**Kick-off memo: folding six-rotor drone frame**

A regional plant-protection service is tendering for a folding hexacopter frame for crop spraying and mapping from vans. It buys the frame bare and fits its own motors, battery and electronics. We estimate 200 frames a year.

**Flight**
- Take-off mass is up to 42 kg, including 15 kg of payload. Each power unit gives up to 147 N and turns a 30 inch propeller.
- The centres of opposite arm ends are 1500 mm apart. Motor mounts grip a round 35 mm end with a 3 mm cross bolt 15 mm from its tip, and reach 50 mm beyond.
- The bare frame weighs no more than 2.95 kg.

**Equipment to fit**
- The payload hangs from four M4 threads on a 125 mm square, with 450 mm clear below.
- The battery is 200 × 130 × 90 mm and weighs 75 N. It is changed without tools and must not slide out by accident.
- The flight controller has four M3 holes on a 45 mm square, is up to 75 × 75 × 28 mm, and needs shelter from rain.
- Two 21 × 10 mm XT90 plugs are reached from above. Two 4.5 mm power leads run to each motor and stay connected when the arm folds.
- Receivers and modems need a place on top where they can be strapped down.

**Handling**
- One person folds and opens the arms without tools. Folded, the bare frame fits a space 850 mm wide, deep and high.
- Open arms must not rattle, and must hold 60 N pressed down on an arm's end.
- It must survive a level landing at twice its take-off weight.
- It works outdoors in dust, rain and spray mist, and is wiped down afterwards.

We are a small machining and assembly shop. There will be no moulds or dies, and all fitting is done by hand.

---

**What the loads are**

Six units at 147 N lift 882 N, against a weight of 42 × 9.81 = 412 N, so full throttle is about 2.1 g. With the fold axis near the hub's edge, a motor stands 612 mm from it. Full thrust then puts 147 × 0.612 = 90 N·m on each hinge. A landing at twice the weight is 824 N, or 206 N at each of four struts. Neighbouring motors stand 800 mm apart and the propellers are 762 mm across, which leaves 38 mm between tips.

**Which way the arms fold**

Swung sideways until it lies along the hub's side, an arm of 562 mm on a 190 mm hinge radius ends √(91² + 487²) = 495 mm from the centre. That makes 990 mm across, against 850 allowed. Folding up is compact, but thrust then opens the hinge and the latch carries the flight: 90 N·m at a 17.4 mm lever is 5.2 kN.

I fold the arms down. Thrust drives each arm against a solid stop, and the latch only keeps it from dropping. The arms rise 5° when open and turn through 78°. Folded, their ends hang 138 mm above the ground, so the mounts have room below.

**A hub of two plates**

At the middle of its fixings, each hinge bracket hands the hub 147 × 0.646 = 95 N·m. A single 4 mm carbon plate, 33 mm wide at the bracket, would see 95,000 / 88 = 1080 MPa, against a strength of 500. Two 2 mm plates with 43 mm between them turn the moment into a push and a pull of 95 / 0.045 = 2.1 kN.

Screws in clearance holes would let the arm shift, so four 4.16 mm spigots on each bracket face enter 4.2 mm holes. Each takes 530 N, about 106 MPa on average over the 1.2 mm of plain contact. The screws only clamp. Walls of 1 mm carbon close the sides, held by tabs and by grooves in the brackets.

**Hinge and arm**

The 35 mm mount fixes the arm tube's outside. With a 33 mm bore, the stress at the socket's mouth is 82,100 N·mm / 883 mm³ = 93 MPa, and the motor rises about 8 mm. Socket and bracket are milled from 7075-T6.

The socket's end face bears on the bracket about 11.5 mm above the pin, so stop and pin each carry 90 / 0.0115 = 7.8 kN. Two bought PTFE-lined bushes share that at 3.9 kN each, and are rated 9 kN. The pin is 420 stainless, hardened and ground.

**A latch without play**

A plain pull pin with 0.05 mm clearance at the same 17.4 mm lever would let the arm's end move 0.05 × 562 / 17.4 = 1.6 mm. Instead, a sliding latch carries a hard steel plate that slopes 4° over two lands on the arm socket. A spring wedges it tight. A shim chosen at assembly sets where it stops, and beaks on the socket limit further creep to 0.5 mm, or 0.035 mm at the lands, which limits how hard it can jam.

Pressing 60 N on the arm's end gives 60 × 562 / 17.4 = 1.9 kN, about 50 MPa on the lands. Thumb and finger pinch two horns against about 22 N of spring. The latch moves 5 mm and frees the arm after 3.7 mm. A rising arm pushes it back and closes it by itself.

**Battery and payload**

Strapping the battery straight to the frame would mean undoing straps under the hub at every change. A slotted carbon tray runs in two milled acetal rails instead and comes right out, so the straps are worked in the open. Between the rails there are 149 mm, and 98 mm from the tray to the nearest screw heads. Two spring plungers ride up ramps and lock the tray when it is pushed home. If they are pulled, a pawl still stops it after 140 mm until a finger lifts it.

Ten aluminium pillars hang the floor plate 110 mm under the hub. Its four M4 nuts sit close to the pillars, on the 125 mm square.

**Legs braced by the bay**

Held at the hub alone, a strut would put 206 × 0.227 = 47 N·m on a small flange. With a 13.3 mm lever, each of two M2.5 screws would pull 1.8 kN. I therefore clamp the strut again at the floor plate, 124 mm lower along its length. The socket is left with a side load of about 310 N, taking the hub end as a hinge.

The 20 × 18 mm carbon tube then sees 206 × 186 / 270 = 142 MPa at the clamp, taking the feet as free to slide. The skid, of the same tube, sees 206 × 191 / 270 = 146 MPa beside its tee.

**Making 200 a year**

Flat carbon is routed, so every plate is a plain outline with holes, and tabs get round relief notches. Carbon tubes are bought and sawn, and drilled where a bolt crosses them. Most metal pieces are milled or turned from bar, with inside corners that a cutter can leave; catch plates, shims and pin rings are laser-cut, and the latch springs are coiled. The cover's seal is knife-cut from 2 mm foam sheet. The cover is the one thin hollow shell, so it is powder printed in PA12. Screws, broaching nuts, bushes, clips and plungers are bought.

**Ways for leads**

Leads run through the arm tube and the socket's end wall, passing under the fold pin and then on both sides of the latch's stem. The way is 13 mm high and 10 mm wide at the bottom, so two 4.5 mm leads lie side by side. Windows lead on to the battery and the controller. Plugs go on after threading.

**Assembly and service**

1. Build each hinge on the bench and choose its ring and shim.
2. Put leg sockets, inner posts, hinges and pillars on the bottom plate, and slide in the walls.
3. Close the hub with the top plate; add seal, cover and deck.
4. Fit tray and rails to the floor, and the floor to the pillars.
5. Fit struts, skids and, last, the arm tubes, bedding each root in its socket.

With deck and cover off and the seal's edge turned up, holes in the top plate let a key reach the pillar screws later. An arm tube comes off with two pinch screws and one bolt.

**Check against the brief**

The model below is still 0.55 kg too heavy, and its release waits for the buyer's answer on mass, for the fatigue life of sockets and brackets, and for stainless fasteners.

- Span and motor mounts: met, 1500 mm at the tube centres, with 35 mm tubes and a 3.2 mm hole 15 mm from each tip. The 30 inch propellers clear each other by 38 mm.
- Folded size: met, 742 × 676 × 757 mm against 850 each way.
- Mass: missed. The pieces add up to an estimated 3.5 kg, about 19% over. The hub with its brackets is the heaviest group, at about 1 kg, and the first place to save. The excess of 0.55 kg is over half of that group, so trimming it won't do. Will the buyer take a 3.5 kg frame, with 0.55 kg less equipment or payload inside the 42 kg?
- Full thrust: to be tested. The points to watch are the socket's ear roots, at an estimated 240 MPa, and the bracket's spigots, at 270, against a yield of 503. Thrust varies in flight, and 7075-T6 lasts at only about 160 MPa fully reversed, so their fatigue life has to be worked out before release.
- Payload threads: spacing met; strength at 2.1 g to be tested. Clear height met, 540 mm even under the leg clamps, against 450.
- Battery: fit met, with 149 × 98 mm for its 130 × 90 and a 244 mm tray for its 200; tool-free change met. Two plungers lock the tray; their hold under vibration and the tray's strength under 75 N at 2.1 g are to be tested. The tray keeps 0.2 mm of play up and down and may buzz, in which case the rails' grooves must be narrower.
- Controller and plugs: fit met. A 28 mm controller on 5 mm spacers takes 5 + 28 − 2 = 31 of the 33 mm of height between the cover and its seal, and the 21 × 10 mm plugs have 21.5 × 10.5 mm cut-outs. Shelter from rain is to be tested.
- Leads: the way has room for both; their wear at the fold is to be tested.
- Strapping place: met by the slotted deck, 232 × 196 mm.
- Folding by one person without tools: met by layout, effort to be tested. After a flight the arm may need an estimated 45 N of lift at its end before the latch slides.
- Rattle: to be tested. The latch takes up the hinge's play up and down. Along the pin the arm alone would keep 0.2 mm, so a steel ring is chosen for each pin; at 0.18 mm it leaves 21.2 − 21 − 0.18 = 0.02 mm. In a bare bore the tube's root could rock by about 1 mm at the tip, so root and bolt are waxed and the root is bedded in epoxy. If that shrinks by an estimated 5%, 0.05 × 1 = 0.05 mm is left at the tip. Both add hand work.
- 60 N on an arm's end: to be tested.
- Landing: to be tested. The legs have no dampers, only the spring of their tubes and foam sleeves on the skids, and the power units' weight then comes onto the latches. That load has to be worked out from the units' weight, which the buyer must give.
- Weather: missed as drawn. The blackened steel screws, nuts and clips need wiping with oil, which each wipe-down removes; they must change to stainless ones, whose lower strength is to be worked out first. The hub has open windows underneath, so mist could reach the controller from below, and a wet controller could bring the aircraft down. A 2 mm sheet of closed-cell foam, clamped under the cover, therefore closes the six lead windows and the eight key holes beside them. Leads pass through a slit over each window; how well the slits keep mist out is to be tested. The controller stands on spacers 3 to 5 mm high, which pass through holes in the sheet.
- No moulds or dies: met. Choosing six shims and six rings and bedding six tubes per frame is the price in hand work. The hours for 200 frames a year are still to be worked out.

design.py (build123d, millimetres) builds the pieces and their assembly, and ends with product, the parts list, where each made piece names the folder of its shop programs. Part 1 of 2:

FILE: design.py
"""Folding six-arm carbon airframe, 1500 mm, sold bare: no motors, boards or leads."""

import math

from build123d import *


def sin(degrees):
    return math.sin(math.radians(degrees))


def cos(degrees):
    return math.cos(math.radians(degrees))


def tan(degrees):
    return math.tan(math.radians(degrees))


CARBON = "phenolic laminate"
CARBON_PLATE = "carbon T300 3K twill in epoxy, plies at 0, 90 and 45 deg, 50 GPa, 500 MPa, matt"
CARBON_TUBE = "carbon T700 in epoxy, roll-wrapped, 70% lengthwise, 3K twill skin, 70 GPa, 500 MPa, ground to h8, matt"

# Screws and fits
M25, M25_CLEAR, M25_PITCH, M25_THREAD = 2.5, 2.7, 0.45, 7  # the thread is 7 deep in blind holes
M3, M3_CLEAR = 3, 3.2
M4, M4_PITCH = 4, 0.7
WASHER_D, WASHER_T, SUNK_HEAD_D = 6, 0.5, 4.7  # captive washer and countersunk head of M2.5 screws
PRESS_NUT_HOLE, PRESS_NUT_D, PRESS_NUT_H, PRESS_NUT_SHANK = 4.2, 5.6, 1.5, 1.5  # broaching nut M2.5
PAYLOAD_NUT_HOLE, PAYLOAD_NUT_D, PAYLOAD_NUT_H = 6.4, 8.7, 2  # broaching nut M4
KNURL, KNURL_TEETH = 0.25, 12  # their teeth cut their way into the plate
LEAD_IN = 0.3  # chamfer at the mouth of a bore
TUBE_PLAY = 0.03  # a socket's H7 bore over its ground tube; pinch screws take 0.3 N m on the arms and 0.4 on the legs
SLIT, PINCH_W = 2, 12  # slit of a socket, and the width of the lug across it
SEAT_L, SPOT_D = 7, 10  # flat seats of bolt heads and nuts on round walls
CORNER_R, FINE_R = 3.2, 1.6  # milled inside corners

# Tubes
SPAN, ARMS = 1500, 6
ARM_D, ARM_BORE, ARM_L, ARM_ROOT_HOLE, ARM_TIP_HOLE = 35, 33, 550, 13, 15  # a cross hole lies near each end
LEG_D, LEG_BORE, LEG_L = 20, 18, 660
FOOT_D, FOOT_L, FOOT_END = 42, 160, 338
FOOT_BORE = 19  # the foam grips the skid

# Hub
PLATE, HUB_Z, HUB_GAP, HUB_FLATS = 2, 662, 43, 315
TOP_Z = HUB_Z + PLATE + HUB_GAP
LUG_ROOT_R, LUG_R = 12, 2
WALL, WALL_AT, WALL_L = 1, 152, 140
TAB_L, TAB_AT, TAB_PLAY = 10, 44, 0.1
TAB_LEAD = 0.7  # chamfer on the corners of tabs and walls
TAB_RELIEF = 2.5  # round notch beside each tab
PORT_W, PORT_H, PORT_X, PORT_Z = 14, 13, 38.5, 22  # window in the front wall
PLUG_L, PLUG_W, PLUG_X, PLUG_Y, PLUG_SCREWS = 21.5, 10.5, 29, 126, 17  # cut-outs for XT90 plugs, which are 21 x 10
AERIAL_D, AERIAL_X, AERIAL_Y = 5, 135, -50
SPACER_R = 66  # six posts inside the hub
CONTROLLER_HOLES = 45  # square of holes for the flight controller
LEAD_WINDOW_R, LEAD_WINDOW_D = 56, 36  # ways for leads under the cover
SERVICE_D = 104  # window over the battery
END_WINDOW_W, END_WINDOW_L, END_WINDOW_R, END_WINDOW_Y = 70, 36, 15, 94  # windows before and behind it

# Arm socket; x runs along the arm from the fold pin
RISE, FOLD = 5, 78
SOCKET_D, SOCKET_FACE, SOCKET_MOUTH = 39, 8, 53.5
SOCKET_WALL, SOCKET_FLOOR_R, TUBE_LIFT = 4, 0.5, 0.3  # end wall; the tube stops on the fillet of its floor
SOCKET_FLOOR = SOCKET_FACE + SOCKET_WALL
TUBE_START = SOCKET_FLOOR + TUBE_LIFT
SOCKET_SEAT = 19.1  # from the axis to the seats of the cross bolt
EAR_GAP, EAR_W = 10, 19
EAR_ROOT_R, EAR_GAP_R = 0.5, 2  # the ears run out into the round wall; full thrust puts 240 MPa in their roots, and hover 85
EAR_BACK = [(SOCKET_FACE - 2, SOCKET_D / 2), (-1, 16.5, 3), (-2.5, 11, CORNER_R)]
EAR_BELLY = [(-12, -9.5, 5), (-3, -9.5, 5), (3, -SOCKET_D / 2)]
LEAD_WAY_H, LEAD_WAY_Z, LEAD_WAY_R = 13, -9.5, 4.2  # two 4.5 power leads and a signal lead pass under the fold pin
LEAD_MOUTH_D, LEAD_MOUTH_Z, LEAD_MOUTH_UP = 8, -13.2, 0.2  # countersunk where they bend as the arm folds
ARM_LUG_FROM, ARM_LUG_OUT, ARM_PINCH_X, ARM_PINCH_OUT = 32.5, 27, (38.5, 48.5), 23.2
ARM_SAW_D, ARM_SAW_X, ARM_SAW_OUT = 40, 45.5, 33  # the slit runs out in the arc of its saw
BUSH_BORE, BUSH_D, BUSH_L, BUSH_FLANGE, BUSH_WALL = 8, 10, 7.5, 15, 1  # rated 9 kN
EAR_WAIST = EAR_W - 2 * (BUSH_L - BUSH_WALL - LEAD_IN)
EAR_RIB = [(EAR_GAP / 2, -9, CORNER_R), (EAR_WAIST / 2, -7, 1)]  # flank of a rib inside each ear, which seats the bush up to its chamfer

# Hinge bracket; x runs outward and z upward from the fold pin
PIVOT_R = SPAN / 2 - (TUBE_START + ARM_L) * cos(RISE)
PIVOT_UP = 17
PIVOT_Z = HUB_Z + PLATE + PIVOT_UP
BRACKET_TOP = HUB_GAP - PIVOT_UP
BRACKET_W, CHEEK_GAP, CHEEK_EDGE = 33, 21.2, 0.4
BRACKET_BACK, BRACKET_FOOT, BRACKET_POST, STOP_TOP = -50.5, -16, -2, 14.5
WINDOW_FROM, WINDOW_TO, WINDOW_SILL = -21, -10, 10.5
NOTCH_FROM, NOTCH_TO, WEB_BOTTOM = -42.5, -30.5, -4  # lightening notches behind the walls
RIB_GAP, RIB_FRONT, RIB_BOTTOM, RIB_TOP = 14.8, -20.2, 5, 9.5  # a rib inside each cheek guides the latch and holds it down
BRIDGE_FRONT, BRIDGE_TOP = -43, 16  # the bridge joins the cheeks, seats the spring and ends the latch's travel
BRACKET_SCREWS_X, BRACKET_SCREWS_Y = (-46, -26, -6), 13.5
SPIGOT_ROWS, SPIGOT_HOLE, SPIGOT_PLAY, SPIGOT_H = 2, 4.2, 0.04, 1.8  # four spigots round the screws take the 2.1 kN of shear in each plate
WALL_GROOVE_W, WALL_GROOVE_DEPTH = 2, 1.3  # the walls' ends slide down these and stand upright
WALL_GROOVE_X = WALL_AT * cos(180 / ARMS) + WALL_L / 2 * sin(180 / ARMS) - PIVOT_R
CHEEK_SLOT_X, CHEEK_SLOT_Z, CHEEK_SLOT_W, CHEEK_SLOT_L = -19.5, -7, 3, 14
CHEEK_SLOT_DEPTH = 1.5  # the slot is blind, since the pull to the bottom plate passes behind it
CHEEK_HOLE_D, CHEEK_HOLE_X, CHEEK_HOLE_Z = 2.5, 0, 10
PIN_D, PIN_PLAY, PIN_HEAD_D, PIN_HEAD_H, PIN_FLOAT = 8, 0.03, 10, 1.5, 0.2  # fold pin
PIN_RING_D, PIN_RING_BORE, PIN_RING_T = 12, 8.2, 0.18  # chosen from 0.1 to 0.3, in steps of 0.02, so that the arm keeps no more than 0.02 along its pin
CLIP_GROOVE, CLIP_D, CLIP_T, CLIP_PLAY, PIN_TAIL = 6, 12, 0.7, 0.05, 1.2  # DIN 6799 size 6
CENTRE_DEPTH = 1.3  # centre hole in the pin's tip, for turning and grinding

# Latch, in the bracket's coordinates
LATCH_TRAVEL = 5
HORN_X, HORN_T, HORN_W, HORN_R, HORN_ANGLE, HORN_START = -23.5, 4, 6, 12, 55, 22.5
STEM_FROM, STEM_TO = -27.5, HORN_X + HORN_T / 2
NOSE_X, BOLT_BACK, BOLT_TOP = -15.5, -35, 13  # the ears' tails push the upright nose back as the arm rises
BOLT_PLAY, RIB_PLAY = 0.2, 0.1  # beside the bolt, and over each rib; the ribs get a dry PTFE film
BOLT_W, BOLT_CORE = CHEEK_GAP - 2 * BOLT_PLAY, RIB_GAP - 2 * BOLT_PLAY
BOSS_W, BOSS_BACK = 7.6, BRIDGE_FRONT + LATCH_TRAVEL  # seat of the spring
CATCH_T, CATCH_FRONT, CATCH_BACK, CATCH_PLAY, CATCH_SCREW_X = 1.5, -15.8, -25, 0.2, -18.6  # steel plate under the nose
LOCK_RAMP, TAKE_UP = 4, 0.5  # plate and lands slope, so the spring draws the arm tight on its pin and stop; the latch can go only that much further
SHIM_T = 0.2  # chosen from 0.1 to 0.5, in steps of 0.02, so that the ramp is tight with 0.2 to 0.5 of the take-up left
BOLT_BOTTOM = CATCH_T + SHIM_T
TAIL_X, TAIL_CHIN = -19.5, (-19, -5.5, 3)  # the plate bears on a land on each of the two tails
THROAT_X, THROAT_TOP, BEAK_TOP = -11, 7, 11.5  # a beak over each land stops the nose, so thrust can't jam the ramp
BEAK_X = NOSE_X + TAKE_UP
LATCH_SLOT_FROM, LATCH_SLOT_TO, LATCH_SLOT_W = -32, -20.5, 6.6
SPRING_D, SPRING_WIRE, SPRING_COILS, SPRING_FREE = 5, 0.7, 14, 29
SPRING_Z, SPRING_FROM, SPRING_TO, SPRING_POCKET = 9, -48.5, -26.5, 5.5

# Deck and cover
DECK_W, DECK_L, DECK_R = 232, 196, 16
DECK_Z = TOP_Z + PLATE + HUB_GAP
DECK_SLOT_W, SLOT_L, DECK_COLUMNS, DECK_PITCH, DECK_ROWS, ROW_PITCH = 4, 26, 15, 14.2, 5, 37.5
POST_D, POST_WAIST, POST_END, POST_TAPER, POST_X, POST_Y = 5, 4, 7, 3, 108.5, (41, 71)
COVER_W, COVER_SIDE, COVER_EAVES, COVER_H, COVER_FLAT = 174, 109, 21, 34, 86
COVER_WALL = 1
COVER_RIM, COVER_RIM_T, NICHE_D = 2.5, 2, 6.5
SEAL_T, SEAL_HOLE_D, SEAL_SLIT_L, SEAL_SLIT_W = 2, 7, 28, 0.5  # closed-cell EPDM foam under the cover; the slits are knife cuts, drawn a little open
COVER_SCREW_X, COVER_SCREW_Y, COVER_SCREW_END = 83, 57, 86
FLUTE_W, FLUTE_FROM, FLUTE_FLOOR, FLUTE_PITCH, END_FLUTES, SIDE_FLUTE_PITCH = 7, 55, 24, 13.6, 8, 36

# Battery bay
PILLAR_H, PILLAR_W, PILLAR_SCREWS = 110, 12, 7.5
SIDE_PILLAR_T, SIDE_PILLAR_X, SIDE_PILLAR_PITCH, SIDE_PILLARS = 7, 83.5, 62, 4
PILLAR_HOLE_D, PILLAR_HOLE_PITCH, PILLAR_HOLES = 7, 10, 8
PILLAR_FLUTE_W, PILLAR_FLUTE_L, PILLAR_FLUTE_DEPTH = 3, 13, 1
REAR_PILLAR_T, REAR_PILLAR_X, REAR_PILLAR_Y = 6, 41, -121
RUNG_PITCH, RUNG, STILE, RUNG_R = 30, 2, 1.5, 1.6
FLOOR_W, FLOOR_L, FLOOR_R = 262, 250, 25
FLOOR_Z = HUB_Z - PILLAR_H - PLATE
FLOOR_WINDOW_W, FLOOR_WINDOW_L, FLOOR_WINDOW_R = 96, 200, 20  # under the tray
PAYLOAD_HOLES = 125  # square of four M4 nuts for the payload's bracket, close to the pillars
TRAY_UP = 7
TRAY_Z = FLOOR_Z + PLATE + TRAY_UP
RAIL_OUT = SIDE_PILLAR_X - SIDE_PILLAR_T / 2
RAIL_IN, LIP_IN, RAIL_WALL, GROOVE_H, TRAY_PLAY = 71.5, 74.5, 2.5, 2.2, 0.2  # a grooved rail carries each edge of the tray
RAIL_H = TRAY_UP + GROOVE_H + RAIL_WALL
RAIL_MOUTH, LEDGE_END, RAIL_FRONT, RAIL_R = 99, 109, 128, 2.1  # a shelf runs on before the groove, to set the tray on
FLARE_L, FLARE, SHELF_BEVEL = 6, 1.5, 2  # lead-ins of the groove and the shelf
STRIKER_OUT, STRIKER_H, STRIKER_TOE, STRIKER_RAMP = 87, 3, 0.4, 20  # the plunger's pin rides up this and drops into its hole
RAIL_SCREW_X, RAIL_SCREW_PITCH, RAIL_SCREW_COUNT = 75.5, 70, 4
TRAY_HALF = RAIL_OUT - RAIL_WALL - TRAY_PLAY
TRAY_BACK, TRAY_FRONT = REAR_PILLAR_Y + REAR_PILLAR_T / 2, 126
TRAY_EAR_X, TRAY_EAR_Y, TRAY_R, TRAY_EDGE = 89, 108, 7, 0.5
TRAY_SLOT_W, TRAY_SLOT_X, TRAY_PITCH, TRAY_COLUMNS, TRAY_ROWS = 3, 22, 8, 7, 6
TRAY_GRIP_W, TRAY_GRIP_Y = 8, 114
TRAY_OUT = 140  # here a pawl under the tray meets the end of the floor's window, until a finger lifts it
PAWL_W, PAWL_L, PAWL_T, PAWL_ROOT, PAWL_ROOT_H, PAWL_SCREWS = 12, 51, 2, 16, 5.5, (4, 11)
PAWL_TOOTH, PAWL_DROP, PAWL_LIFT = 7, 2.3, 5  # its tooth hangs that far into the window, and is clear at 5 degrees
PAWL_Y = FLOOR_WINDOW_L / 2 - TRAY_OUT - PAWL_L
PLUNGER_X, PLUNGER_Y, PLUNGER_D, PLUNGER_PITCH, PLUNGER_THREAD = 81, 118, 6, 0.75, 5
PLUNGER_AF, PLUNGER_HEX, PLUNGER_PIN, PLUNGER_TRAVEL = 8, 5, 4, 3.5
PLUNGER_HEAD_D, PLUNGER_HEAD_H, RING_D, RING_WIRE, RING_Z = 6, 6, 18, 1.8, 17
PLUNGER_HOLE, LOCK_HOLE = 6.2, 4.6  # the pin finds its hole though the tray stops 0.3 off

# Legs
TRACK, SPLAY, STRUT_Y = 670, 19.5, 55
SKID_Z = FOOT_D / 2
STRUT_START = 15  # from the skid's axis to the strut's end
LEG_REACH = (HUB_Z - SKID_Z) / cos(SPLAY)  # along the strut, from the skid to the hub
TEE_D, TEE_W, TEE_BLOCK, TEE_SHOULDER, TEE_TOP, TEE_SLIT, TEE_BOLTS, TEE_SEAT = 23, 24, 25, 11, 42.5, 1.2, (12.5, 33), 11
TEE_SKID_PLAY, TEE_STRUT_PLAY = 0.02, 0.3  # the slit shuts on the skid before it reaches the strut
LEG_SOCKET_D, LEG_SOCKET_STEP, LEG_SOCKET_L, LEG_SOCKET_VENT = 24, 9, 29, 16
LEG_SOCKET_SEAT = LEG_REACH - STRUT_START - LEG_L
LEG_BLOCK, LEG_FLANGE_T, LEG_FLANGE_L, LEG_FLANGE_R, LEG_SCREW_Y = 25, 3, 40, 6, 15.5
LEG_LUG_OUT, LEG_LUG_FROM, LEG_PINCH_OUT, LEG_PINCH_AT = 18.5, 19, 14.8, 24
LEG_SAW_D, LEG_SAW_OUT = 32, 23.5  # the slit runs out in the arc of its saw
CLAMP_H, CLAMP_W, CLAMP_D, CLAMP_GAP, CLAMP_SCREW_Y, CLAMP_EAR_R, CAP_EAR = 10, 38, 24, 0.6, 15.5, 4, 3
CLAMP_REACH = (FLOOR_Z - CLAMP_H / 2 - SKID_Z) / cos(SPLAY)  # along the strut, from the skid to its clamp
CLAMP_X = TRACK / 2 - CLAMP_REACH * sin(SPLAY)
SADDLE_EAR, SADDLE_NECK, SADDLE_TAPER, SADDLE_BACK, SADDLE_SCREW_X, SADDLE_SCREW_Y = 10, 17, 18, 121, 125, 4.5

# Hole patterns that two or more pieces share
ANGLES = [k * 360 / ARMS for k in range(ARMS)]
FLATS = [a + 180 / ARMS for a in ANGLES]
FRONT = 90
SIDES = (0, 180)
BOTH = (1, -1)


def turned(x, y, angle):
    return x * cos(angle) - y * sin(angle), x * sin(angle) + y * cos(angle)


def bracket_screws(rows):
    return [turned(PIVOT_R + x, s * BRACKET_SCREWS_Y, a) for a in ANGLES for x in BRACKET_SCREWS_X[:rows] for s in BOTH]


TOP_SCREWS, SPIGOTS = bracket_screws(len(BRACKET_SCREWS_X)), bracket_screws(SPIGOT_ROWS)
LUG_SCREWS = [p for p in TOP_SCREWS if p not in SPIGOTS]
PLUG_HOLES = [(sx * PLUG_X, PLUG_Y + sy * PLUG_SCREWS / 2) for sx in BOTH for sy in BOTH]
SPACERS = [turned(SPACER_R, 0, a) for a in ANGLES]
DECK_POSTS = [(sx * POST_X, sy * y) for sx in BOTH for y in POST_Y for sy in BOTH]
COVER_SCREWS = [(sx * COVER_SCREW_X, sy * COVER_SCREW_Y) for sx in BOTH for sy in BOTH] + [(0, s * COVER_SCREW_END) for s in BOTH]
SIDE_PILLAR_Y = [(k - (SIDE_PILLARS - 1) / 2) * SIDE_PILLAR_PITCH for k in range(SIDE_PILLARS)]
PILLAR_POINTS = [(sx * SIDE_PILLAR_X, y + s * PILLAR_SCREWS / 2) for sx in BOTH for y in SIDE_PILLAR_Y for s in BOTH]
PILLAR_POINTS += [(sx * REAR_PILLAR_X + s * PILLAR_SCREWS / 2, REAR_PILLAR_Y) for sx in BOTH for s in BOTH]
LEG_TOP_X = TRACK / 2 - LEG_REACH * sin(SPLAY)
LEG_SCREWS = [(sx * LEG_TOP_X, sy * STRUT_Y + s * LEG_SCREW_Y) for sx in BOTH for sy in BOTH for s in BOTH]
SADDLE_SCREWS = [(sx * SADDLE_SCREW_X, sy * STRUT_Y + s * SADDLE_SCREW_Y) for sx in BOTH for sy in BOTH for s in BOTH]
PLUNGERS = [(s * PLUNGER_X, PLUNGER_Y) for s in BOTH]
RAIL_SCREW_Y = [(k - (RAIL_SCREW_COUNT - 1) / 2) * RAIL_SCREW_PITCH for k in range(RAIL_SCREW_COUNT)]
RAIL_SCREWS = [(s * RAIL_SCREW_X, y) for s in BOTH for y in RAIL_SCREW_Y]
PAYLOAD_NUTS = [(sx * PAYLOAD_HOLES / 2, sy * PAYLOAD_HOLES / 2) for sx in BOTH for sy in BOTH]
PAWL_POINTS = [(0, PAWL_Y + y) for y in PAWL_SCREWS]
BASE = (Align.CENTER, Align.CENTER, Align.MIN)
HANGING = (Align.CENTER, Align.CENTER, Align.MAX)


def outline(corners):
    """A face through corners (x, y) or (x, y, radius)."""
    with BuildSketch(mode=Mode.PRIVATE) as shape:
        with BuildLine():
            Polyline(*[c[:2] for c in corners], close=True)
        make_face()
        for x, y, radius in (c for c in corners if len(c) == 3):
            fillet(shape.vertices().sort_by_distance((x, y, 0))[0], radius)
    return shape.sketch


def holes(points, d, z=0):
    with Locations([(x, y, z) for x, y in points]):
        Hole(d / 2)


def tube(d, bore, length):
    with BuildPart() as part:
        with BuildSketch():
            Circle(d / 2)
            Circle(bore / 2, mode=Mode.SUBTRACT)
        extrude(amount=length)
    return part.part


def hub_plate(corner, inner):
    """The hexagon, from one half of a corner; the ways for latches, tabs and spigots are chamfered on its inner face, 0 below or -1 above."""
    both_halves = [(x, -y, r) for x, y, r in corner] + corner[::-1]
    rim = outline([(*turned(x, y, a), r) for a in ANGLES for x, y, r in both_halves])
    with BuildPart() as plate:
        with BuildSketch():
            add(rim)
            with PolarLocations(PIVOT_R + (LATCH_SLOT_FROM + LATCH_SLOT_TO) / 2, ARMS):
                RectangleRounded(LATCH_SLOT_TO - LATCH_SLOT_FROM, LATCH_SLOT_W, 1.2, mode=Mode.SUBTRACT)
            with PolarLocations(WALL_AT + WALL / 2, ARMS, FLATS[0]):
                with Locations((0, TAB_AT), (0, -TAB_AT)):
                    SlotCenterToCenter(TAB_L + TAB_PLAY, WALL + 2 * TAB_PLAY, rotation=90, mode=Mode.SUBTRACT)
        extrude(amount=PLATE)
        holes(SPIGOTS, SPIGOT_HOLE)
        chamfer([e for wire in plate.faces().sort_by(Axis.Z)[inner].inner_wires() for e in wire.edges()], LEAD_IN)
    return plate.part


def make_top_plate():
    half = BRACKET_W / 2
    root = (HUB_FLATS / 2 - half * sin(180 / ARMS)) / cos(180 / ARMS)
    blank = hub_plate([(root, half, LUG_ROOT_R), (PIVOT_R + BRACKET_POST + 1, half, LUG_R)], 0)
    tip = PLUG_L / 2 - PLUG_W / 4
    plug = outline([(-PLUG_L / 2, -PLUG_W / 2, 1.2), (tip, -PLUG_W / 2, 2), (PLUG_L / 2, -PLUG_W / 4, 2),
                    (PLUG_L / 2, PLUG_W / 4, 2), (tip, PLUG_W / 2, 2), (-PLUG_L / 2, PLUG_W / 2, 1.2)])
    with BuildPart() as plate:
        add(blank)
        with BuildSketch():
            with Locations([Pos(0, PLUG_Y) * Rot(0, 0, a) * Pos(PLUG_X, 0) for a in SIDES]):
                add(plug)
            with PolarLocations(LEAD_WINDOW_R, ARMS, FLATS[0]):
                Circle(LEAD_WINDOW_D / 2)
        extrude(amount=PLATE, both=True, mode=Mode.SUBTRACT)
        holes(LUG_SCREWS + SPACERS + DECK_POSTS + PLUG_HOLES, M25_CLEAR)
        holes(PILLAR_POINTS, M25_CLEAR)  # a key reaches the pillars' screws through these
        holes([(s * AERIAL_X, AERIAL_Y) for s in BOTH], AERIAL_D)
        holes(COVER_SCREWS, PRESS_NUT_HOLE)
        with GridLocations(CONTROLLER_HOLES, CONTROLLER_HOLES, 2, 2):
            Hole(M3_CLEAR / 2)
    return plate.part


def make_bottom_plate():
    end = PIVOT_R + BRACKET_FOOT
    blank = hub_plate([(end, (HUB_FLATS / 2 - end * cos(180 / ARMS)) / sin(180 / ARMS), LUG_R)], -1)
    with BuildPart() as plate:
        add(blank)
        with BuildSketch():
            Circle(SERVICE_D / 2)
            with Locations((0, END_WINDOW_Y), (0, -END_WINDOW_Y)):
                RectangleRounded(END_WINDOW_W, END_WINDOW_L, END_WINDOW_R)
        extrude(amount=PLATE, mode=Mode.SUBTRACT)
        holes(SPACERS + PILLAR_POINTS, M25_CLEAR)
        holes(LEG_SCREWS, PRESS_NUT_HOLE)
    return plate.part


def wall_blank():
    with BuildSketch() as wall:
        Rectangle(WALL_L, HUB_GAP - 2 * TAB_PLAY)
        chamfer(wall.vertices(), TAB_LEAD)
        with GridLocations(2 * TAB_AT, 0, 2, 1):
            Rectangle(TAB_L, HUB_GAP + 2 * PLATE)
            with GridLocations(TAB_L + TAB_RELIEF, HUB_GAP - 2 * TAB_PLAY, 2, 2):
                Circle(TAB_RELIEF / 2, mode=Mode.SUBTRACT)
        chamfer(wall.vertices().filter_by(lambda v: abs(v.Y) > HUB_GAP / 2), TAB_LEAD)
    return wall.sketch


def make_wall():
    blank = wall_blank()
    with BuildPart() as wall:
        extrude(blank, amount=WALL)
    return wall.part


def make_front_wall():
    blank = wall_blank()
    with BuildPart() as wall:
        extrude(blank, amount=WALL)
        with BuildSketch():
            with Locations((-PORT_X, PORT_Z - HUB_GAP / 2)):
                RectangleRounded(PORT_W, PORT_H, 1.2)
        extrude(amount=WALL, mode=Mode.SUBTRACT)
    return wall.part


def make_deck():
    with BuildPart() as deck:
        with BuildSketch():
            RectangleRounded(DECK_W, DECK_L, DECK_R)
            with GridLocations(DECK_PITCH, ROW_PITCH, DECK_COLUMNS, DECK_ROWS):
                SlotOverall(SLOT_L, DECK_SLOT_W, rotation=90, mode=Mode.SUBTRACT)
        extrude(amount=PLATE)
        holes(DECK_POSTS, M25_CLEAR)
    return deck.part


def make_floor():
    with BuildPart() as floor:
        with BuildSketch():
            RectangleRounded(FLOOR_W, FLOOR_L, FLOOR_R)
            RectangleRounded(FLOOR_WINDOW_W, FLOOR_WINDOW_L, FLOOR_WINDOW_R, mode=Mode.SUBTRACT)
        extrude(amount=PLATE)
        holes(PILLAR_POINTS + SADDLE_SCREWS + RAIL_SCREWS, M25_CLEAR)
        holes(PAYLOAD_NUTS, PAYLOAD_NUT_HOLE)
    return floor.part


def make_tray():
    side = [(TRAY_HALF, TRAY_BACK, TRAY_R), (TRAY_HALF, TRAY_EAR_Y - 4, 4), (TRAY_EAR_X, TRAY_EAR_Y + 2, 4), (TRAY_EAR_X, TRAY_FRONT, TRAY_R)]
    rim = outline(side + [(-x, y, r) for x, y, r in reversed(side)])
    middle = TRAY_SLOT_X + TRAY_PITCH * (TRAY_COLUMNS - 1) / 2
    with BuildPart() as tray:
        with BuildSketch():
            add(rim)
            with Locations((middle, 0), (-middle, 0)):
                with GridLocations(TRAY_PITCH, ROW_PITCH, TRAY_COLUMNS, TRAY_ROWS):
                    SlotOverall(SLOT_L, TRAY_SLOT_W, rotation=90, mode=Mode.SUBTRACT)
            with Locations((0, TRAY_GRIP_Y)):
                SlotOverall(SLOT_L, TRAY_GRIP_W, mode=Mode.SUBTRACT)
        extrude(amount=PLATE)
        chamfer(tray.faces().sort_by(Axis.Z)[-1].outer_wire().edges(), TRAY_EDGE)
        holes(PLUNGERS, PLUNGER_HOLE)
        with Locations([(x, y, PLATE) for x, y in PAWL_POINTS]):
            CounterSinkHole(M25_CLEAR / 2, SUNK_HEAD_D / 2, counter_sink_angle=90)
    return tray.part


def rail_outlines():
    """Seen from the side, with the floor at 0: the shelf, the grooved bar, the striker and the groove."""
    ramp = [(RAIL_FRONT, 0), (RAIL_FRONT, STRIKER_TOE), (RAIL_FRONT - (STRIKER_H - STRIKER_TOE) / tan(STRIKER_RAMP), STRIKER_H)]
    roof = TRAY_UP + GROOVE_H
    shelf = [(TRAY_BACK, 0), (RAIL_FRONT, 0), (RAIL_FRONT, TRAY_UP - SHELF_BEVEL), (RAIL_FRONT - FLARE_L, TRAY_UP), (TRAY_BACK, TRAY_UP)]
    bar = [(TRAY_BACK, 0), *ramp, (LEDGE_END, STRIKER_H, RAIL_R), (LEDGE_END, TRAY_UP), (RAIL_MOUTH, TRAY_UP, RAIL_R), (RAIL_MOUTH, RAIL_H), (TRAY_BACK, RAIL_H)]
    striker = [(LEDGE_END, 0), *ramp, (LEDGE_END, STRIKER_H)]
    groove = [(TRAY_BACK - FLARE_L, TRAY_UP), (RAIL_MOUTH + FLARE_L, TRAY_UP), (RAIL_MOUTH + FLARE_L, roof + 2 * FLARE), (RAIL_MOUTH - FLARE_L, roof), (TRAY_BACK - FLARE_L, roof)]
    return [outline(corners) for corners in (shelf, bar, striker, groove)]


def make_right_rail():
    shelf, bar, striker, groove = rail_outlines()
    with BuildPart() as rail:
        for shape, x0, x1, mode in ((shelf, RAIL_IN, LIP_IN, Mode.ADD), (bar, LIP_IN, RAIL_OUT, Mode.ADD), (striker, RAIL_OUT, STRIKER_OUT, Mode.ADD),
                                    (groove, LIP_IN, RAIL_OUT - RAIL_WALL, Mode.SUBTRACT)):
            with BuildSketch(Plane.YZ.offset(x0)):
                add(shape)
            extrude(amount=x1 - x0, dir=(1, 0, 0), mode=mode)
        holes(PLUNGERS[:1], LOCK_HOLE)
        with Locations([(RAIL_SCREW_X, y) for y in RAIL_SCREW_Y]):
            Cylinder(M25 / 2, TRAY_UP, align=BASE, mode=Mode.SUBTRACT)
    return rail.part


def make_left_rail():
    right = make_right_rail()
    with BuildPart() as rail:
        mirror(right, about=Plane.YZ)
    return rail.part


def pawl_outline():
    """Seen from the side, with the tray's underside at 0: a root, a springy leaf and a tooth whose end is square to the leaf."""
    slope, tip = (TRAY_UP - PAWL_T / 2) / (PAWL_L - PAWL_ROOT), -TRAY_UP - PAWL_DROP
    heel = PAWL_L - PAWL_TOOTH
    return outline([(0, 0), (0, -PAWL_ROOT_H), (PAWL_ROOT, -PAWL_ROOT_H), (PAWL_ROOT, -PAWL_T, FINE_R), (heel, -PAWL_T - slope * (heel - PAWL_ROOT)),
                    (PAWL_L - slope * PAWL_DROP, tip, 0.3), (PAWL_L + slope * PAWL_T / 2, PAWL_T / 2 - TRAY_UP), (PAWL_ROOT, 0)])


def make_tray_pawl():
    side = pawl_outline()
    with BuildPart() as pawl:
        with BuildSketch(Plane.YZ):
            add(side)
        extrude(amount=PAWL_W / 2, both=True)
        holes([(0, y) for y in PAWL_SCREWS], M25)
    return pawl.part


def octagon(width, side):
    with BuildSketch(mode=Mode.PRIVATE) as shape:
        Rectangle(width, width)
        chamfer(shape.vertices(), (width - side) / 2)
        fillet(shape.vertices(), 4)
    return shape.sketch


def cover_body(inset):
    """The eight-sided house with its hipped, fluted roof and the niches of its screws, that much inside the outer skin."""
    plan = octagon(COVER_W - 2 * inset, COVER_SIDE - 2 * inset * tan(22.5))
    with BuildPart(mode=Mode.PRIVATE) as body:
        with BuildSketch():
            add(plan)
            with Locations(COVER_SCREWS):
                Circle(NICHE_D / 2 + inset, mode=Mode.SUBTRACT)
        extrude(amount=COVER_H)
        for plane in (Plane.XZ, Plane.YZ):
            with BuildSketch(plane):
                gable = [(COVER_W / 2, 0), (COVER_W / 2, COVER_EAVES - inset), (COVER_FLAT / 2, COVER_H - inset)]
                Polygon(*gable, *[(-x, z) for x, z in reversed(gable)], align=None)
            extrude(amount=COVER_W, both=True, mode=Mode.INTERSECT)
        with BuildSketch(Plane.XY.offset(FLUTE_FLOOR - inset)):
            with GridLocations(FLUTE_PITCH, COVER_W, END_FLUTES, 2):
                SlotOverall(COVER_W - 2 * FLUTE_FROM + 2 * inset, FLUTE_W + 2 * inset, rotation=90)
            with GridLocations(COVER_W, SIDE_FLUTE_PITCH, 2, 2):
                SlotOverall(COVER_W - 2 * FLUTE_FROM + 2 * inset, FLUTE_W + 2 * inset)
        extrude(amount=COVER_H, mode=Mode.SUBTRACT)
    return body.part


def cover_rim():
    return octagon(COVER_W + 2 * COVER_RIM, COVER_SIDE + 2 * COVER_RIM * tan(22.5))


def make_cover_seal():
    """It closes the lead windows and key holes under the cover; screw heads and the controller's spacers stand in its holes."""
    rim = cover_rim()
    with BuildPart() as seal:
        with BuildSketch():
            add(rim)
            with PolarLocations(LEAD_WINDOW_R, ARMS, FLATS[0]):
                SlotOverall(SEAL_SLIT_L, SEAL_SLIT_W, rotation=90, mode=Mode.SUBTRACT)
        extrude(amount=SEAL_T)
        holes(COVER_SCREWS, M3)
        holes(SPACERS, SEAL_HOLE_D)
        with GridLocations(CONTROLLER_HOLES, CONTROLLER_HOLES, 2, 2):
            Hole(SEAL_HOLE_D / 2)
    return seal.part


def make_cover():
    rim = cover_rim()
    house, room = cover_body(0), cover_body(COVER_WALL)
    with BuildPart() as cover:
        extrude(rim, amount=COVER_RIM_T, dir=(0, 0, 1))
        add(house)
        add(room, mode=Mode.SUBTRACT)
        holes(COVER_SCREWS, M3)
    return cover.part


def make_post():
    r, waist = POST_D / 2, POST_WAIST / 2
    half = [(M25 / 2, M25_THREAD), (M25 / 2, 0.2), (M25 / 2 + 0.2, 0), (r, 0), (r, POST_END), (waist, POST_END + POST_TAPER)]
    with BuildPart() as post:
        with BuildSketch(Plane.XZ):
            Polygon((0, M25_THREAD), *half, *[(x, HUB_GAP - z) for x, z in reversed(half)], (0, HUB_GAP - M25_THREAD), align=None)
        revolve(axis=Axis.Z)
    return post.part


def pillar(thickness):
    """A bar with two threads in each end; it is wide along x and stands on z = 0."""
    with BuildPart(mode=Mode.PRIVATE) as bar:
        Box(PILLAR_W, thickness, PILLAR_H, align=BASE)
        for z, align in ((0, BASE), (PILLAR_H, HANGING)):
            with Locations([(s * PILLAR_SCREWS / 2, 0, z) for s in BOTH]):
                Cylinder(M25 / 2, M25_THREAD, align=align, mode=Mode.SUBTRACT)
    return bar.part


def make_side_pillar():
    bar = pillar(SIDE_PILLAR_T)
    with BuildPart() as part:
        add(bar)
        with Locations(Plane.XZ * Pos(0, PILLAR_H / 2)):
            with GridLocations(0, PILLAR_HOLE_PITCH, 1, PILLAR_HOLES):
                Hole(PILLAR_HOLE_D / 2)
        with BuildSketch(Plane.XZ.offset(-SIDE_PILLAR_T / 2)):
            with Locations((0, 0), (0, PILLAR_H)):
                SlotOverall(2 * PILLAR_FLUTE_L, PILLAR_FLUTE_W, rotation=90)
        extrude(amount=PILLAR_FLUTE_DEPTH, mode=Mode.SUBTRACT)
    return part.part


def make_rear_pillar():
    bar = pillar(REAR_PILLAR_T)
    with BuildPart() as part:
        add(bar)
        with BuildSketch(Plane.XZ):
            with Locations((0, PILLAR_H / 2)):
                with GridLocations(0, RUNG_PITCH, 1, 3):
                    RectangleRounded(PILLAR_W - 2 * STILE, RUNG_PITCH - RUNG, RUNG_R)
        extrude(amount=REAR_PILLAR_T, both=True, mode=Mode.SUBTRACT)
    return part.part


def cheek_outline(stock=0):
    """The socket's end face bears on the cheek's front when the arm is open, and on its underside when folded."""
    folded = RISE - FOLD
    stop = ((SOCKET_FACE - STOP_TOP * sin(RISE)) / cos(RISE), STOP_TOP, 1.5)
    knuckle = (*turned(SOCKET_FACE / cos(FOLD / 2), 0, RISE - FOLD / 2), 8)
    rest = (BRACKET_FOOT, (SOCKET_FACE - BRACKET_FOOT * cos(folded)) / sin(folded), CORNER_R)
    low, high = -PIVOT_UP - stock, BRACKET_TOP + stock
    return outline([
        (BRACKET_BACK, low), (NOTCH_FROM, low), (NOTCH_FROM, WEB_BOTTOM, CORNER_R), (NOTCH_TO, WEB_BOTTOM, CORNER_R), (NOTCH_TO, low),
        (BRACKET_FOOT, low), rest, knuckle, stop, (BRACKET_POST, STOP_TOP, CORNER_R), (BRACKET_POST, high),
        (WINDOW_TO, high), (WINDOW_TO, WINDOW_SILL, CORNER_R), (WINDOW_FROM, WINDOW_SILL, CORNER_R), (WINDOW_FROM, high),
        (NOTCH_TO, high), (NOTCH_TO, RIB_TOP, CORNER_R), (NOTCH_FROM, RIB_TOP, CORNER_R), (NOTCH_FROM, high), (BRACKET_BACK, high)])


def lead_in(d, planes, size=LEAD_IN):
    """Chamfers the mouth of a bore at the origin of each plane, which faces out of the metal."""
    with Locations(planes):
        Cone(d / 2, d / 2 + size, size, align=HANGING, mode=Mode.SUBTRACT)


def flanks(x, z, width):
    return [Plane((x, s * width / 2, z), z_dir=(0, s, 0)) for s in BOTH]


def latch_way():
    """Seen from above: what is open between the ribs, and before them."""
    side = [(BRIDGE_FRONT, RIB_GAP / 2, CORNER_R), (RIB_FRONT, RIB_GAP / 2), (RIB_FRONT, CHEEK_GAP / 2, CORNER_R - 0.1), (BRACKET_W, CHEEK_GAP / 2)]
    return outline(side + [(x, -y, *r) for x, y, *r in reversed(side)])


def make_hinge_bracket():
    cheek, way = cheek_outline(), latch_way()
    with BuildPart() as bracket:
        with BuildSketch(Plane.XZ):
            add(cheek)
        extrude(amount=BRACKET_W / 2, both=True)
        chamfer([e for face in bracket.faces().filter_by(Axis.Y) for e in face.edges()], CHEEK_EDGE)
        extrude(way, amount=HUB_GAP, both=True, mode=Mode.SUBTRACT)
        with BuildSketch(Plane.XZ):
            Rectangle(-4 * BRACKET_BACK, 2 * HUB_GAP)
            with Locations((BRACKET_BACK, RIB_BOTTOM)):
                Rectangle(NOTCH_FROM + CORNER_R - BRACKET_BACK, BRIDGE_TOP - RIB_BOTTOM, align=Align.MIN, mode=Mode.SUBTRACT)
                Rectangle(-BRACKET_BACK, RIB_TOP - RIB_BOTTOM, align=Align.MIN, mode=Mode.SUBTRACT)
        extrude(amount=CHEEK_GAP / 2, both=True, mode=Mode.SUBTRACT)
        with BuildSketch(Plane.XZ):
            Circle(PIN_D / 2)
            with Locations((CHEEK_HOLE_X, CHEEK_HOLE_Z)):
                Circle(CHEEK_HOLE_D / 2)
        extrude(amount=BRACKET_W, both=True, mode=Mode.SUBTRACT)
        with BuildSketch(*[Plane.XZ.offset(s * BRACKET_W / 2) for s in BOTH]):
            with Locations((CHEEK_SLOT_X, CHEEK_SLOT_Z)):
                SlotOverall(CHEEK_SLOT_L, CHEEK_SLOT_W, rotation=90)
        extrude(amount=CHEEK_SLOT_DEPTH, both=True, mode=Mode.SUBTRACT)
        lead_in(PIN_D, flanks(0, 0, BRACKET_W))
        with Locations([(WALL_GROOVE_X, s * BRACKET_W / 2) for s in BOTH]):
            Box(WALL_GROOVE_W, 2 * WALL_GROOVE_DEPTH, 2 * HUB_GAP, mode=Mode.SUBTRACT)
        with BuildSketch(Plane.YZ.offset(SPRING_FROM)):
            with Locations((0, SPRING_Z)):
                Circle(SPRING_POCKET / 2)
        extrude(amount=NOTCH_TO - SPRING_FROM, mode=Mode.SUBTRACT)
        for z, up, rows, end in ((BRACKET_TOP, 1, len(BRACKET_SCREWS_X), -1), (-PIVOT_UP, -1, SPIGOT_ROWS, 0)):
            seats = [Plane((x, s * BRACKET_SCREWS_Y, z), z_dir=(0, 0, up)) for x in BRACKET_SCREWS_X[:rows] for s in BOTH]
            with Locations(seats[:2 * SPIGOT_ROWS]):
                Cylinder((SPIGOT_HOLE - SPIGOT_PLAY) / 2, SPIGOT_H, align=BASE)
            chamfer(bracket.edges().group_by(Axis.Z)[end], LEAD_IN)
            with Locations(seats):
                Cylinder(M25 / 2, 2 * M25_THREAD, mode=Mode.SUBTRACT)
    return bracket.part


def on_ramp(x, under=0):
    """A point of the bolt's sloping underside, or of a face that far under it."""
    return x, BOLT_BOTTOM + (x - NOSE_X) * tan(LOCK_RAMP) - under / cos(LOCK_RAMP)


def catch_place():
    """Tilts the catch plate, its shim and their screw onto the bolt's underside."""
    return Pos(NOSE_X, 0, BOLT_BOTTOM) * Rot(0, -LOCK_RAMP, 0) * Pos(-NOSE_X, 0, -BOLT_BOTTOM)


def bolt_outline(back):
    return outline([(*on_ramp(back), 1), (NOSE_X, BOLT_BOTTOM), (NOSE_X, BOLT_TOP), (back, BOLT_TOP, 1)])


def horns_outline():
    """The stem through both hub plates, with a horn for the thumb above and one for the finger below."""
    top, bottom = (BRACKET_TOP - HUB_GAP / 2 + s * HORN_START for s in BOTH)
    neck = HORN_X - HORN_T / 2
    stem = outline([on_ramp(BOLT_BACK + 2), (*on_ramp(STEM_FROM), FINE_R), (STEM_FROM, bottom + 4 * PLATE), (neck, bottom + PLATE), (neck, bottom), (STEM_TO, bottom),
                    (STEM_TO, BOLT_TOP), (NOSE_X, BOLT_TOP), (STEM_TO, top - PLATE), (STEM_TO, top), (neck, top), (neck, top - PLATE), (STEM_FROM, top - 4 * PLATE),
                    (STEM_FROM, BOLT_TOP, FINE_R), (BOLT_BACK + 2, BOLT_TOP)])
    with BuildSketch() as horns:
        add(stem)
        for s, root in zip(BOTH, (top, bottom)):
            with BuildLine(mode=Mode.PRIVATE):
                bend = CenterArc((HORN_X - HORN_R, root), HORN_R, 0, s * HORN_ANGLE)
            SlotArc(bend, HORN_T)
        with Locations(Pos(*on_ramp(STEM_TO)) * Pos(*turned(0, -FINE_R, LOCK_RAMP))):
            Circle(FINE_R, mode=Mode.SUBTRACT)  # relief for the catch plate's edge
    return horns.sketch


def make_latch():
    layers = ((horns_outline(), HORN_W), (bolt_outline(BOSS_BACK), BOSS_W), (bolt_outline(BOLT_BACK), BOLT_W))
    with BuildPart() as latch:
        for shape, width in layers:
            with BuildSketch(Plane.XZ):
                add(shape)
            extrude(amount=width / 2, both=True)
        with Locations([(0, s * BOLT_W / 2, RIB_BOTTOM) for s in BOTH]):
            Box(-4 * BOLT_BACK, BOLT_W - BOLT_CORE, RIB_TOP + RIB_PLAY - RIB_BOTTOM, align=BASE, mode=Mode.SUBTRACT)
        with BuildSketch(Plane.YZ.offset(SPRING_TO)):
            with Locations((0, SPRING_Z)):
                Circle(SPRING_POCKET / 2)
        extrude(amount=BOSS_BACK - SPRING_TO, mode=Mode.SUBTRACT)
        with Locations(catch_place() * Pos(CATCH_SCREW_X, 0, BOLT_BOTTOM)):
            Cylinder(M25 / 2, M25_THREAD, align=BASE, mode=Mode.SUBTRACT)
    return latch.part


def catch_blank(thickness):
    """As wide as the ears; its two legs straddle the latch's stem, which keeps it square."""
    leg = HORN_W / 2 + CATCH_PLAY
    side = [(CATCH_FRONT, EAR_W / 2, 0.5), (CATCH_BACK, EAR_W / 2, 1), (CATCH_BACK, leg, 1), (STEM_TO, leg, 0.5)]
    plan = outline(side + [(x, -y, *r) for x, y, *r in reversed(side)])
    with BuildPart() as blank:
        extrude(plan, amount=thickness, dir=(0, 0, 1))
        holes([(CATCH_SCREW_X, 0)], M25_CLEAR)
    return blank.part


def make_catch_plate():
    return catch_blank(CATCH_T)


def make_catch_shim():
    return catch_blank(SHIM_T)


def make_latch_spring():
    return tube(SPRING_D, SPRING_D - 2 * SPRING_WIRE, SPRING_TO - SPRING_FROM)


def make_fold_pin():
    r, groove = (PIN_D - PIN_PLAY) / 2, BRACKET_W + PIN_FLOAT
    shoulder = groove + CLIP_T + CLIP_PLAY
    end = shoulder + PIN_TAIL
    with BuildPart() as pin:
        with BuildSketch(Plane.XZ):
            Polygon((0, -PIN_HEAD_H), (PIN_HEAD_D / 2 - LEAD_IN, -PIN_HEAD_H), (PIN_HEAD_D / 2, LEAD_IN - PIN_HEAD_H), (PIN_HEAD_D / 2, 0), (r, 0), (r, groove),
                    (CLIP_GROOVE / 2, groove), (CLIP_GROOVE / 2, shoulder), (r, shoulder), (r, end - LEAD_IN), (r - LEAD_IN, end),
                    (CENTRE_DEPTH * tan(30), end), (0, end - CENTRE_DEPTH), align=None)
        revolve(axis=Axis.Z)
    return pin.part


def make_pin_ring():
    return tube(PIN_RING_D, PIN_RING_BORE, PIN_RING_T)


def ear_outline():
    """Beak, throat and tail are laid out from the latch, so they are turned back by the arm's rise."""
    land = [(*on_ramp(x, CATCH_T + SHIM_T), r) for x, r in ((THROAT_X, CORNER_R), (TAIL_X, 0.5))]
    jaw = [(BEAK_X, BEAK_TOP, 2), (BEAK_X, THROAT_TOP, 0.5), (THROAT_X, THROAT_TOP, CORNER_R), *land, TAIL_CHIN]
    return outline([(SOCKET_FACE, SOCKET_D / 2), *EAR_BACK, *[(*turned(x, z, -RISE), r) for x, z, r in jaw], *EAR_BELLY, (SOCKET_FACE, -SOCKET_D / 2)])


def gap_outline():
    """Seen along the arm: the room between the ears and their ribs."""
    lower = [(EAR_GAP / 2, -SOCKET_D), *EAR_RIB]
    side = lower + [(y, -z, *r) for y, z, *r in reversed(lower)]
    return outline(side + [(-y, z, *r) for y, z, *r in reversed(side)])


def lead_way_outline():
    """Seen along the arm: the way through the end wall, which narrows between the ribs."""
    side = [(EAR_GAP / 2, LEAD_WAY_Z - LEAD_WAY_H / 2, LEAD_WAY_R), *EAR_RIB, (EAR_WAIST / 2, LEAD_WAY_Z + LEAD_WAY_H / 2, CORNER_R)]
    return outline(side + [(-y, z, *r) for y, z, *r in reversed(side)])


def ear_gap():
    plan = gap_outline()
    with BuildPart(mode=Mode.PRIVATE) as gap:
        with BuildSketch(Plane.YZ.offset(SOCKET_FACE)):
            add(plan)
        extrude(amount=-SOCKET_D)
        fillet(gap.edges().group_by(Axis.X)[-1].filter_by(Axis.Y, reverse=True), EAR_GAP_R)
    return gap.part


def lugged_ring(d, out):
    """A round wall with a pinch lug toward -y."""
    with BuildSketch(mode=Mode.PRIVATE) as shape:
        Circle(d / 2)
        Rectangle(PINCH_W, out, align=(Align.CENTER, Align.MAX))
        fillet(shape.vertices().filter_by(lambda v: -d / 2 < v.Y < -PINCH_W / 2), CORNER_R)
        fillet(shape.vertices().group_by(Axis.Y)[0], 1.5)
    return shape.sketch


def pinch_holes(places):
    """Across a lug: the screw passes the +y half and screws into the -y half."""
    with Locations([Plane((x, 0, z), z_dir=(0, 1, 0)) for x, z in places]):
        Cylinder(M25 / 2, PINCH_W / 2, align=HANGING, mode=Mode.SUBTRACT)
        Cylinder(M25_CLEAR / 2, PINCH_W / 2, align=BASE, mode=Mode.SUBTRACT)

def make_arm_socket():
    ear, collar, bore = ear_outline(), lugged_ring(SOCKET_D, ARM_LUG_OUT), ARM_D + TUBE_PLAY
    gap, lead_way = ear_gap(), lead_way_outline()
    with BuildPart() as socket:
        with BuildSketch(Plane.XZ):
            add(ear)
        extrude(amount=EAR_W / 2, both=True)
        with Locations(Plane.YZ.offset(SOCKET_FACE)):
            Box(2 * SOCKET_D, 2 * SOCKET_D, ARM_LUG_FROM - SOCKET_FACE, align=BASE)
        fillet([socket.edges().sort_by_distance((SOCKET_FACE, s * EAR_W / 2, 0))[0] for s in BOTH], EAR_ROOT_R)
        add(gap, mode=Mode.SUBTRACT)
        with Locations(Plane.YZ):
            Cylinder(SOCKET_D / 2, 2 * SOCKET_MOUTH, mode=Mode.INTERSECT)
        with BuildSketch(Plane.YZ.offset(ARM_LUG_FROM)):
            add(collar)
        extrude(amount=SOCKET_MOUTH - ARM_LUG_FROM)
        with BuildSketch(Plane.YZ.offset(SOCKET_FLOOR)):
            Circle(bore / 2)
        extrude(amount=SOCKET_MOUTH, mode=Mode.SUBTRACT)
        fillet(socket.edges().sort_by_distance((SOCKET_FLOOR, 0, bore / 2))[0], SOCKET_FLOOR_R)
        lead_in(bore, [Plane.YZ.offset(SOCKET_MOUTH)])
        with BuildSketch(Plane.YZ):
            add(lead_way)
        extrude(amount=SOCKET_FLOOR, mode=Mode.SUBTRACT)
        with Locations(Plane.YZ * Pos(0, LEAD_MOUTH_Z, SOCKET_FACE - LEAD_MOUTH_UP)):
            Cone(LEAD_MOUTH_D / 2, 0, LEAD_MOUTH_D / 2, align=BASE, mode=Mode.SUBTRACT)
        with Locations(Plane.XZ):
            Hole(BUSH_D / 2)
        lead_in(BUSH_D, flanks(0, 0, EAR_W), BUSH_WALL)
        with BuildSketch(Plane.XZ):
            SlotCenterPoint((SOCKET_MOUTH, -ARM_SAW_OUT), (ARM_SAW_X, -ARM_SAW_OUT), ARM_SAW_D)
        extrude(amount=SLIT / 2, both=True, mode=Mode.SUBTRACT)
        pinch_holes([(x, -ARM_PINCH_OUT) for x in ARM_PINCH_X])
        holes([(TUBE_START + ARM_ROOT_HOLE, 0)], M3_CLEAR)
        with BuildSketch(Plane.XZ):
            with Locations([(TUBE_START + ARM_ROOT_HOLE, s * (SOCKET_SEAT + CORNER_R)) for s in BOTH]):
                SlotCenterToCenter(SEAT_L, 2 * CORNER_R)
        extrude(amount=PINCH_W / 2, both=True, mode=Mode.SUBTRACT)
    return socket.part


def drilled_tube(d, bore, length, places):
    stock = tube(d, bore, length)
    with BuildPart() as part:
        add(stock)
        with Locations([Plane.YZ * Pos(0, z) for z in places]):
            Hole(M3_CLEAR / 2)
    return part.part


def make_arm_tube():
    return drilled_tube(ARM_D, ARM_BORE, ARM_L, (ARM_ROOT_HOLE, ARM_L - ARM_TIP_HOLE))


def make_strut():
    return drilled_tube(LEG_D, LEG_BORE, LEG_L, [TEE_BOLTS[1] - STRUT_START])


def make_skid():
    return tube(LEG_D, LEG_BORE, LEG_L)


def make_foot_sleeve():
    return tube(FOOT_D, FOOT_BORE, FOOT_L)


def make_skid_tee():
    """The skid lies along y and the strut along z; the lower bolt pinches the skid, and the upper one bends the neck onto the strut."""
    skid_bore, bore = LEG_D + TEE_SKID_PLAY, LEG_D + TEE_STRUT_PLAY
    with BuildPart() as tee:
        with BuildSketch(Plane.XZ):
            Circle(TEE_BLOCK / 2)
            Rectangle(TEE_BLOCK, TEE_SHOULDER, align=(Align.CENTER, Align.MIN))
        extrude(amount=TEE_W / 2, both=True)
        split(bisect_by=Plane.XY.offset(TEE_SHOULDER), keep=Keep.BOTTOM)
        with Locations((0, 0, TEE_SHOULDER)):
            Cylinder(TEE_D / 2, TEE_TOP - TEE_SHOULDER, align=BASE)
        with Locations(Plane.XZ):
            Hole(skid_bore / 2)
        with Locations((0, 0, STRUT_START)):
            Cylinder(bore / 2, TEE_TOP, align=BASE, mode=Mode.SUBTRACT)
        Cylinder(LEG_SOCKET_VENT / 2, TEE_TOP, align=BASE, mode=Mode.SUBTRACT)
        lead_in(bore, [Plane.XY.offset(TEE_TOP)])
        lead_in(skid_bore, flanks(0, 0, TEE_W))
        Box(TEE_SLIT, TEE_W, TEE_TOP, align=BASE, mode=Mode.SUBTRACT)
        with Locations([Plane.YZ * Pos(0, z) for z in TEE_BOLTS]):
            Hole(M3_CLEAR / 2)
        with Locations([Plane((s * TEE_SEAT, 0, z), z_dir=(s, 0, 0)) for s in BOTH for z in TEE_BOLTS]):
            Cylinder(SPOT_D / 2, TEE_BLOCK / 2 - TEE_SEAT, align=BASE, mode=Mode.SUBTRACT)
    return tee.part


def lug_relief():
    """What is taken off the leg socket's lug above its screw."""
    return outline([(LEG_BLOCK / 2, LEG_SOCKET_STEP), (LEG_BLOCK / 2, -LEG_LUG_FROM, CORNER_R), (2 * LEG_LUG_OUT, -LEG_LUG_FROM), (2 * LEG_LUG_OUT, LEG_SOCKET_STEP)])


def make_leg_socket():
    """The strut comes in from -z; the face on the hub is tilted by the splay."""
    bore, hub = LEG_D + TUBE_PLAY, Plane.XY.rotated((0, SPLAY, 0))
    collar, relief = lugged_ring(LEG_SOCKET_D, LEG_LUG_OUT), lug_relief()
    with BuildPart() as socket:
        with BuildSketch(Plane.XY.offset(-LEG_SOCKET_STEP)):
            add(collar, rotation=90)
        extrude(amount=LEG_SOCKET_STEP - LEG_SOCKET_L)
        with BuildSketch(Plane.XZ):
            add(relief)
        extrude(amount=LEG_BLOCK / 2, both=True, mode=Mode.SUBTRACT)
        with BuildSketch(Plane.XY.offset(-LEG_SOCKET_STEP)):
            RectangleRounded(LEG_BLOCK, LEG_FLANGE_L, LEG_FLANGE_R)
        extrude(amount=2 * LEG_SOCKET_STEP)
        split(bisect_by=hub, keep=Keep.BOTTOM)
        with BuildSketch(hub.offset(-LEG_FLANGE_T)):
            with GridLocations(0, 2 * LEG_BLOCK, 1, 2):
                Rectangle(LEG_FLANGE_L, LEG_BLOCK)
        extrude(amount=-LEG_SOCKET_L, mode=Mode.SUBTRACT)
        with Locations([hub * Pos(0, s * LEG_SCREW_Y) for s in BOTH]):
            Hole(M25_CLEAR / 2)
        with Locations((0, 0, -LEG_SOCKET_SEAT)):
            Cylinder(bore / 2, LEG_SOCKET_L, align=HANGING, mode=Mode.SUBTRACT)
        Hole(LEG_SOCKET_VENT / 2)
        lead_in(bore, [Plane((0, 0, -LEG_SOCKET_L), z_dir=(0, 0, -1))])
        with BuildSketch(Plane.XZ):
            SlotCenterPoint((LEG_SAW_OUT, -LEG_SOCKET_L), (LEG_SAW_OUT, -LEG_PINCH_AT), LEG_SAW_D)
        extrude(amount=SLIT / 2, both=True, mode=Mode.SUBTRACT)
        pinch_holes([(LEG_PINCH_OUT, -LEG_PINCH_AT)])
    return socket.part


def saddle_plan():
    side = [(CLAMP_H / 4, CLAMP_W / 2), (-SADDLE_EAR, CLAMP_W / 2, 2), (-SADDLE_TAPER, SADDLE_NECK / 2, 6), (SADDLE_BACK - CLAMP_X, SADDLE_NECK / 2, 3)]
    return outline(side + [(x, -y, *r) for x, y, *r in reversed(side)])


def make_strut_saddle():
    """It lies under the floor plate; the strut passes the origin, leaning by the splay."""
    strut, plan = Plane.XY.rotated((0, -SPLAY, 0)), saddle_plan()
    with BuildPart() as saddle:
        extrude(plan, amount=CLAMP_H / 2, both=True)
        with BuildSketch(Plane.YZ):
            RectangleRounded(CLAMP_W, CLAMP_H, CLAMP_EAR_R)
        extrude(amount=CLAMP_W, both=True, mode=Mode.INTERSECT)
        joint = Plane(strut.x_dir * (-CLAMP_GAP / 2), x_dir=(0, 1, 0), z_dir=strut.x_dir)
        split(bisect_by=joint, keep=Keep.BOTTOM)
        with Locations(strut):
            Hole(LEG_D / 2)
        with Locations([joint * Pos(s * CLAMP_SCREW_Y, 0) for s in BOTH]):
            Cylinder(M25 / 2, M25_THREAD - 1, align=HANGING, mode=Mode.SUBTRACT)
        holes([(SADDLE_SCREW_X - CLAMP_X, s * SADDLE_SCREW_Y) for s in BOTH], M25)
    return saddle.part


def cap_plan():
    with BuildSketch() as plan:
        Circle(CLAMP_D / 2)
        Rectangle(2 * CAP_EAR + CLAMP_GAP, CLAMP_W)
        fillet(plan.vertices().filter_by(lambda v: CAP_EAR < abs(v.Y) < CLAMP_D / 2), 1.6)
        Circle(LEG_D / 2, mode=Mode.SUBTRACT)
        split(bisect_by=Plane.YZ.offset(CLAMP_GAP / 2))
    return plan.sketch


def make_strut_cap():
    plan = cap_plan()
    with BuildPart() as cap:
        extrude(plan, amount=CLAMP_H / 2, both=True)
        fillet(cap.edges().filter_by(Axis.X).filter_by(lambda e: abs(e.center().Y) > CLAMP_SCREW_Y), CLAMP_EAR_R)
        with Locations([Plane.YZ * Pos(s * CLAMP_SCREW_Y, 0) for s in BOTH]):
            Hole(M25_CLEAR / 2)
    return cap.part


def cap_screw(d, length):
    """ISO 4762; the head bears on z = 0."""
    head, key = {M25: (4.5, 2), M3: (5.5, 2.5)}[d]
    with BuildPart() as screw:
        Cylinder(head / 2, d, align=BASE)
        chamfer(screw.edges().sort_by(Axis.Z)[-1], 0.09 * d)
        Cylinder(d / 2, length, align=HANGING)
        chamfer(screw.edges().sort_by(Axis.Z)[0], 0.12 * d)
        with BuildSketch(Plane.XY.offset(d)):
            RegularPolygon(key / 2, 6, major_radius=False)
        extrude(amount=-0.55 * d, mode=Mode.SUBTRACT)
    return screw.part


def make_washer_screw():
    """M2.5 x 8; its captive washer bears on z = 0."""
    plain = cap_screw(M25, 8)
    with BuildPart() as screw:
        with Locations((0, 0, WASHER_T)):
            add(plain)
        Cylinder(WASHER_D / 2, WASHER_T, align=BASE)
    return screw.part


def make_button_screw():
    """ISO 7380 M2.5 x 8; the head bears on z = 0."""
    with BuildPart() as screw:
        with BuildSketch(Plane.XZ):
            with BuildLine():
                Polyline((1, 1.4), (0, 1.4), (0, -8), (M25 / 2 - 0.3, -8), (M25 / 2, -7.7), (M25 / 2, 0), (2.35, 0), (2.35, 0.2))
                RadiusArc((2.35, 0.2), (1, 1.4), -2.5)
            make_face()
        revolve(axis=Axis.Z)
        with BuildSketch(Plane.XY.offset(1.4)):
            RegularPolygon(0.75, 6, major_radius=False)
        extrude(amount=-1, mode=Mode.SUBTRACT)
    return screw.part


def make_sunk_screw():
    """ISO 14581 M2.5 x 8; the top of the head is at z = 0."""
    with BuildPart() as screw:
        Cone(M25 / 2, SUNK_HEAD_D / 2, (SUNK_HEAD_D - M25) / 2, align=HANGING)
        Cylinder(M25 / 2, 8, align=HANGING)
        chamfer(screw.edges().sort_by(Axis.Z)[0], 0.3)
        with BuildSketch():
            RegularPolygon(0.9, 6, major_radius=False)
        extrude(amount=-0.9, mode=Mode.SUBTRACT)
    return screw.part


def hex_nut(d, flats, height, collar=0):
    with BuildPart() as nut:
        with BuildSketch():
            RegularPolygon(flats / 2, 6, major_radius=False)
        extrude(amount=height)
        if collar:
            Cylinder(0.47 * flats, height + collar, align=BASE)
            fillet(nut.edges().sort_by(Axis.Z)[-1], 0.5)
        Hole(d / 2)
    return nut.part


def broaching_nut(d, hole, body, height):
    with BuildPart() as nut:
        Cylinder(body / 2, height, align=BASE)
        with BuildSketch():
            Polygon(*[turned(hole / 2 + k % 2 * KNURL, 0, k * 180 / KNURL_TEETH) for k in range(2 * KNURL_TEETH)], align=None)
        extrude(amount=-PRESS_NUT_SHANK)
        Hole(d / 2)
    return nut.part


def make_bush():
    with BuildPart() as bush:
        Cylinder(BUSH_D / 2, BUSH_L - BUSH_WALL, align=HANGING)  # sold oversize; it takes this size from its H7 seat
        chamfer(bush.edges().sort_by(Axis.Z)[0], LEAD_IN)
        Cylinder(BUSH_FLANGE / 2, BUSH_WALL, align=BASE)
        Hole(BUSH_BORE / 2)
    return bush.part
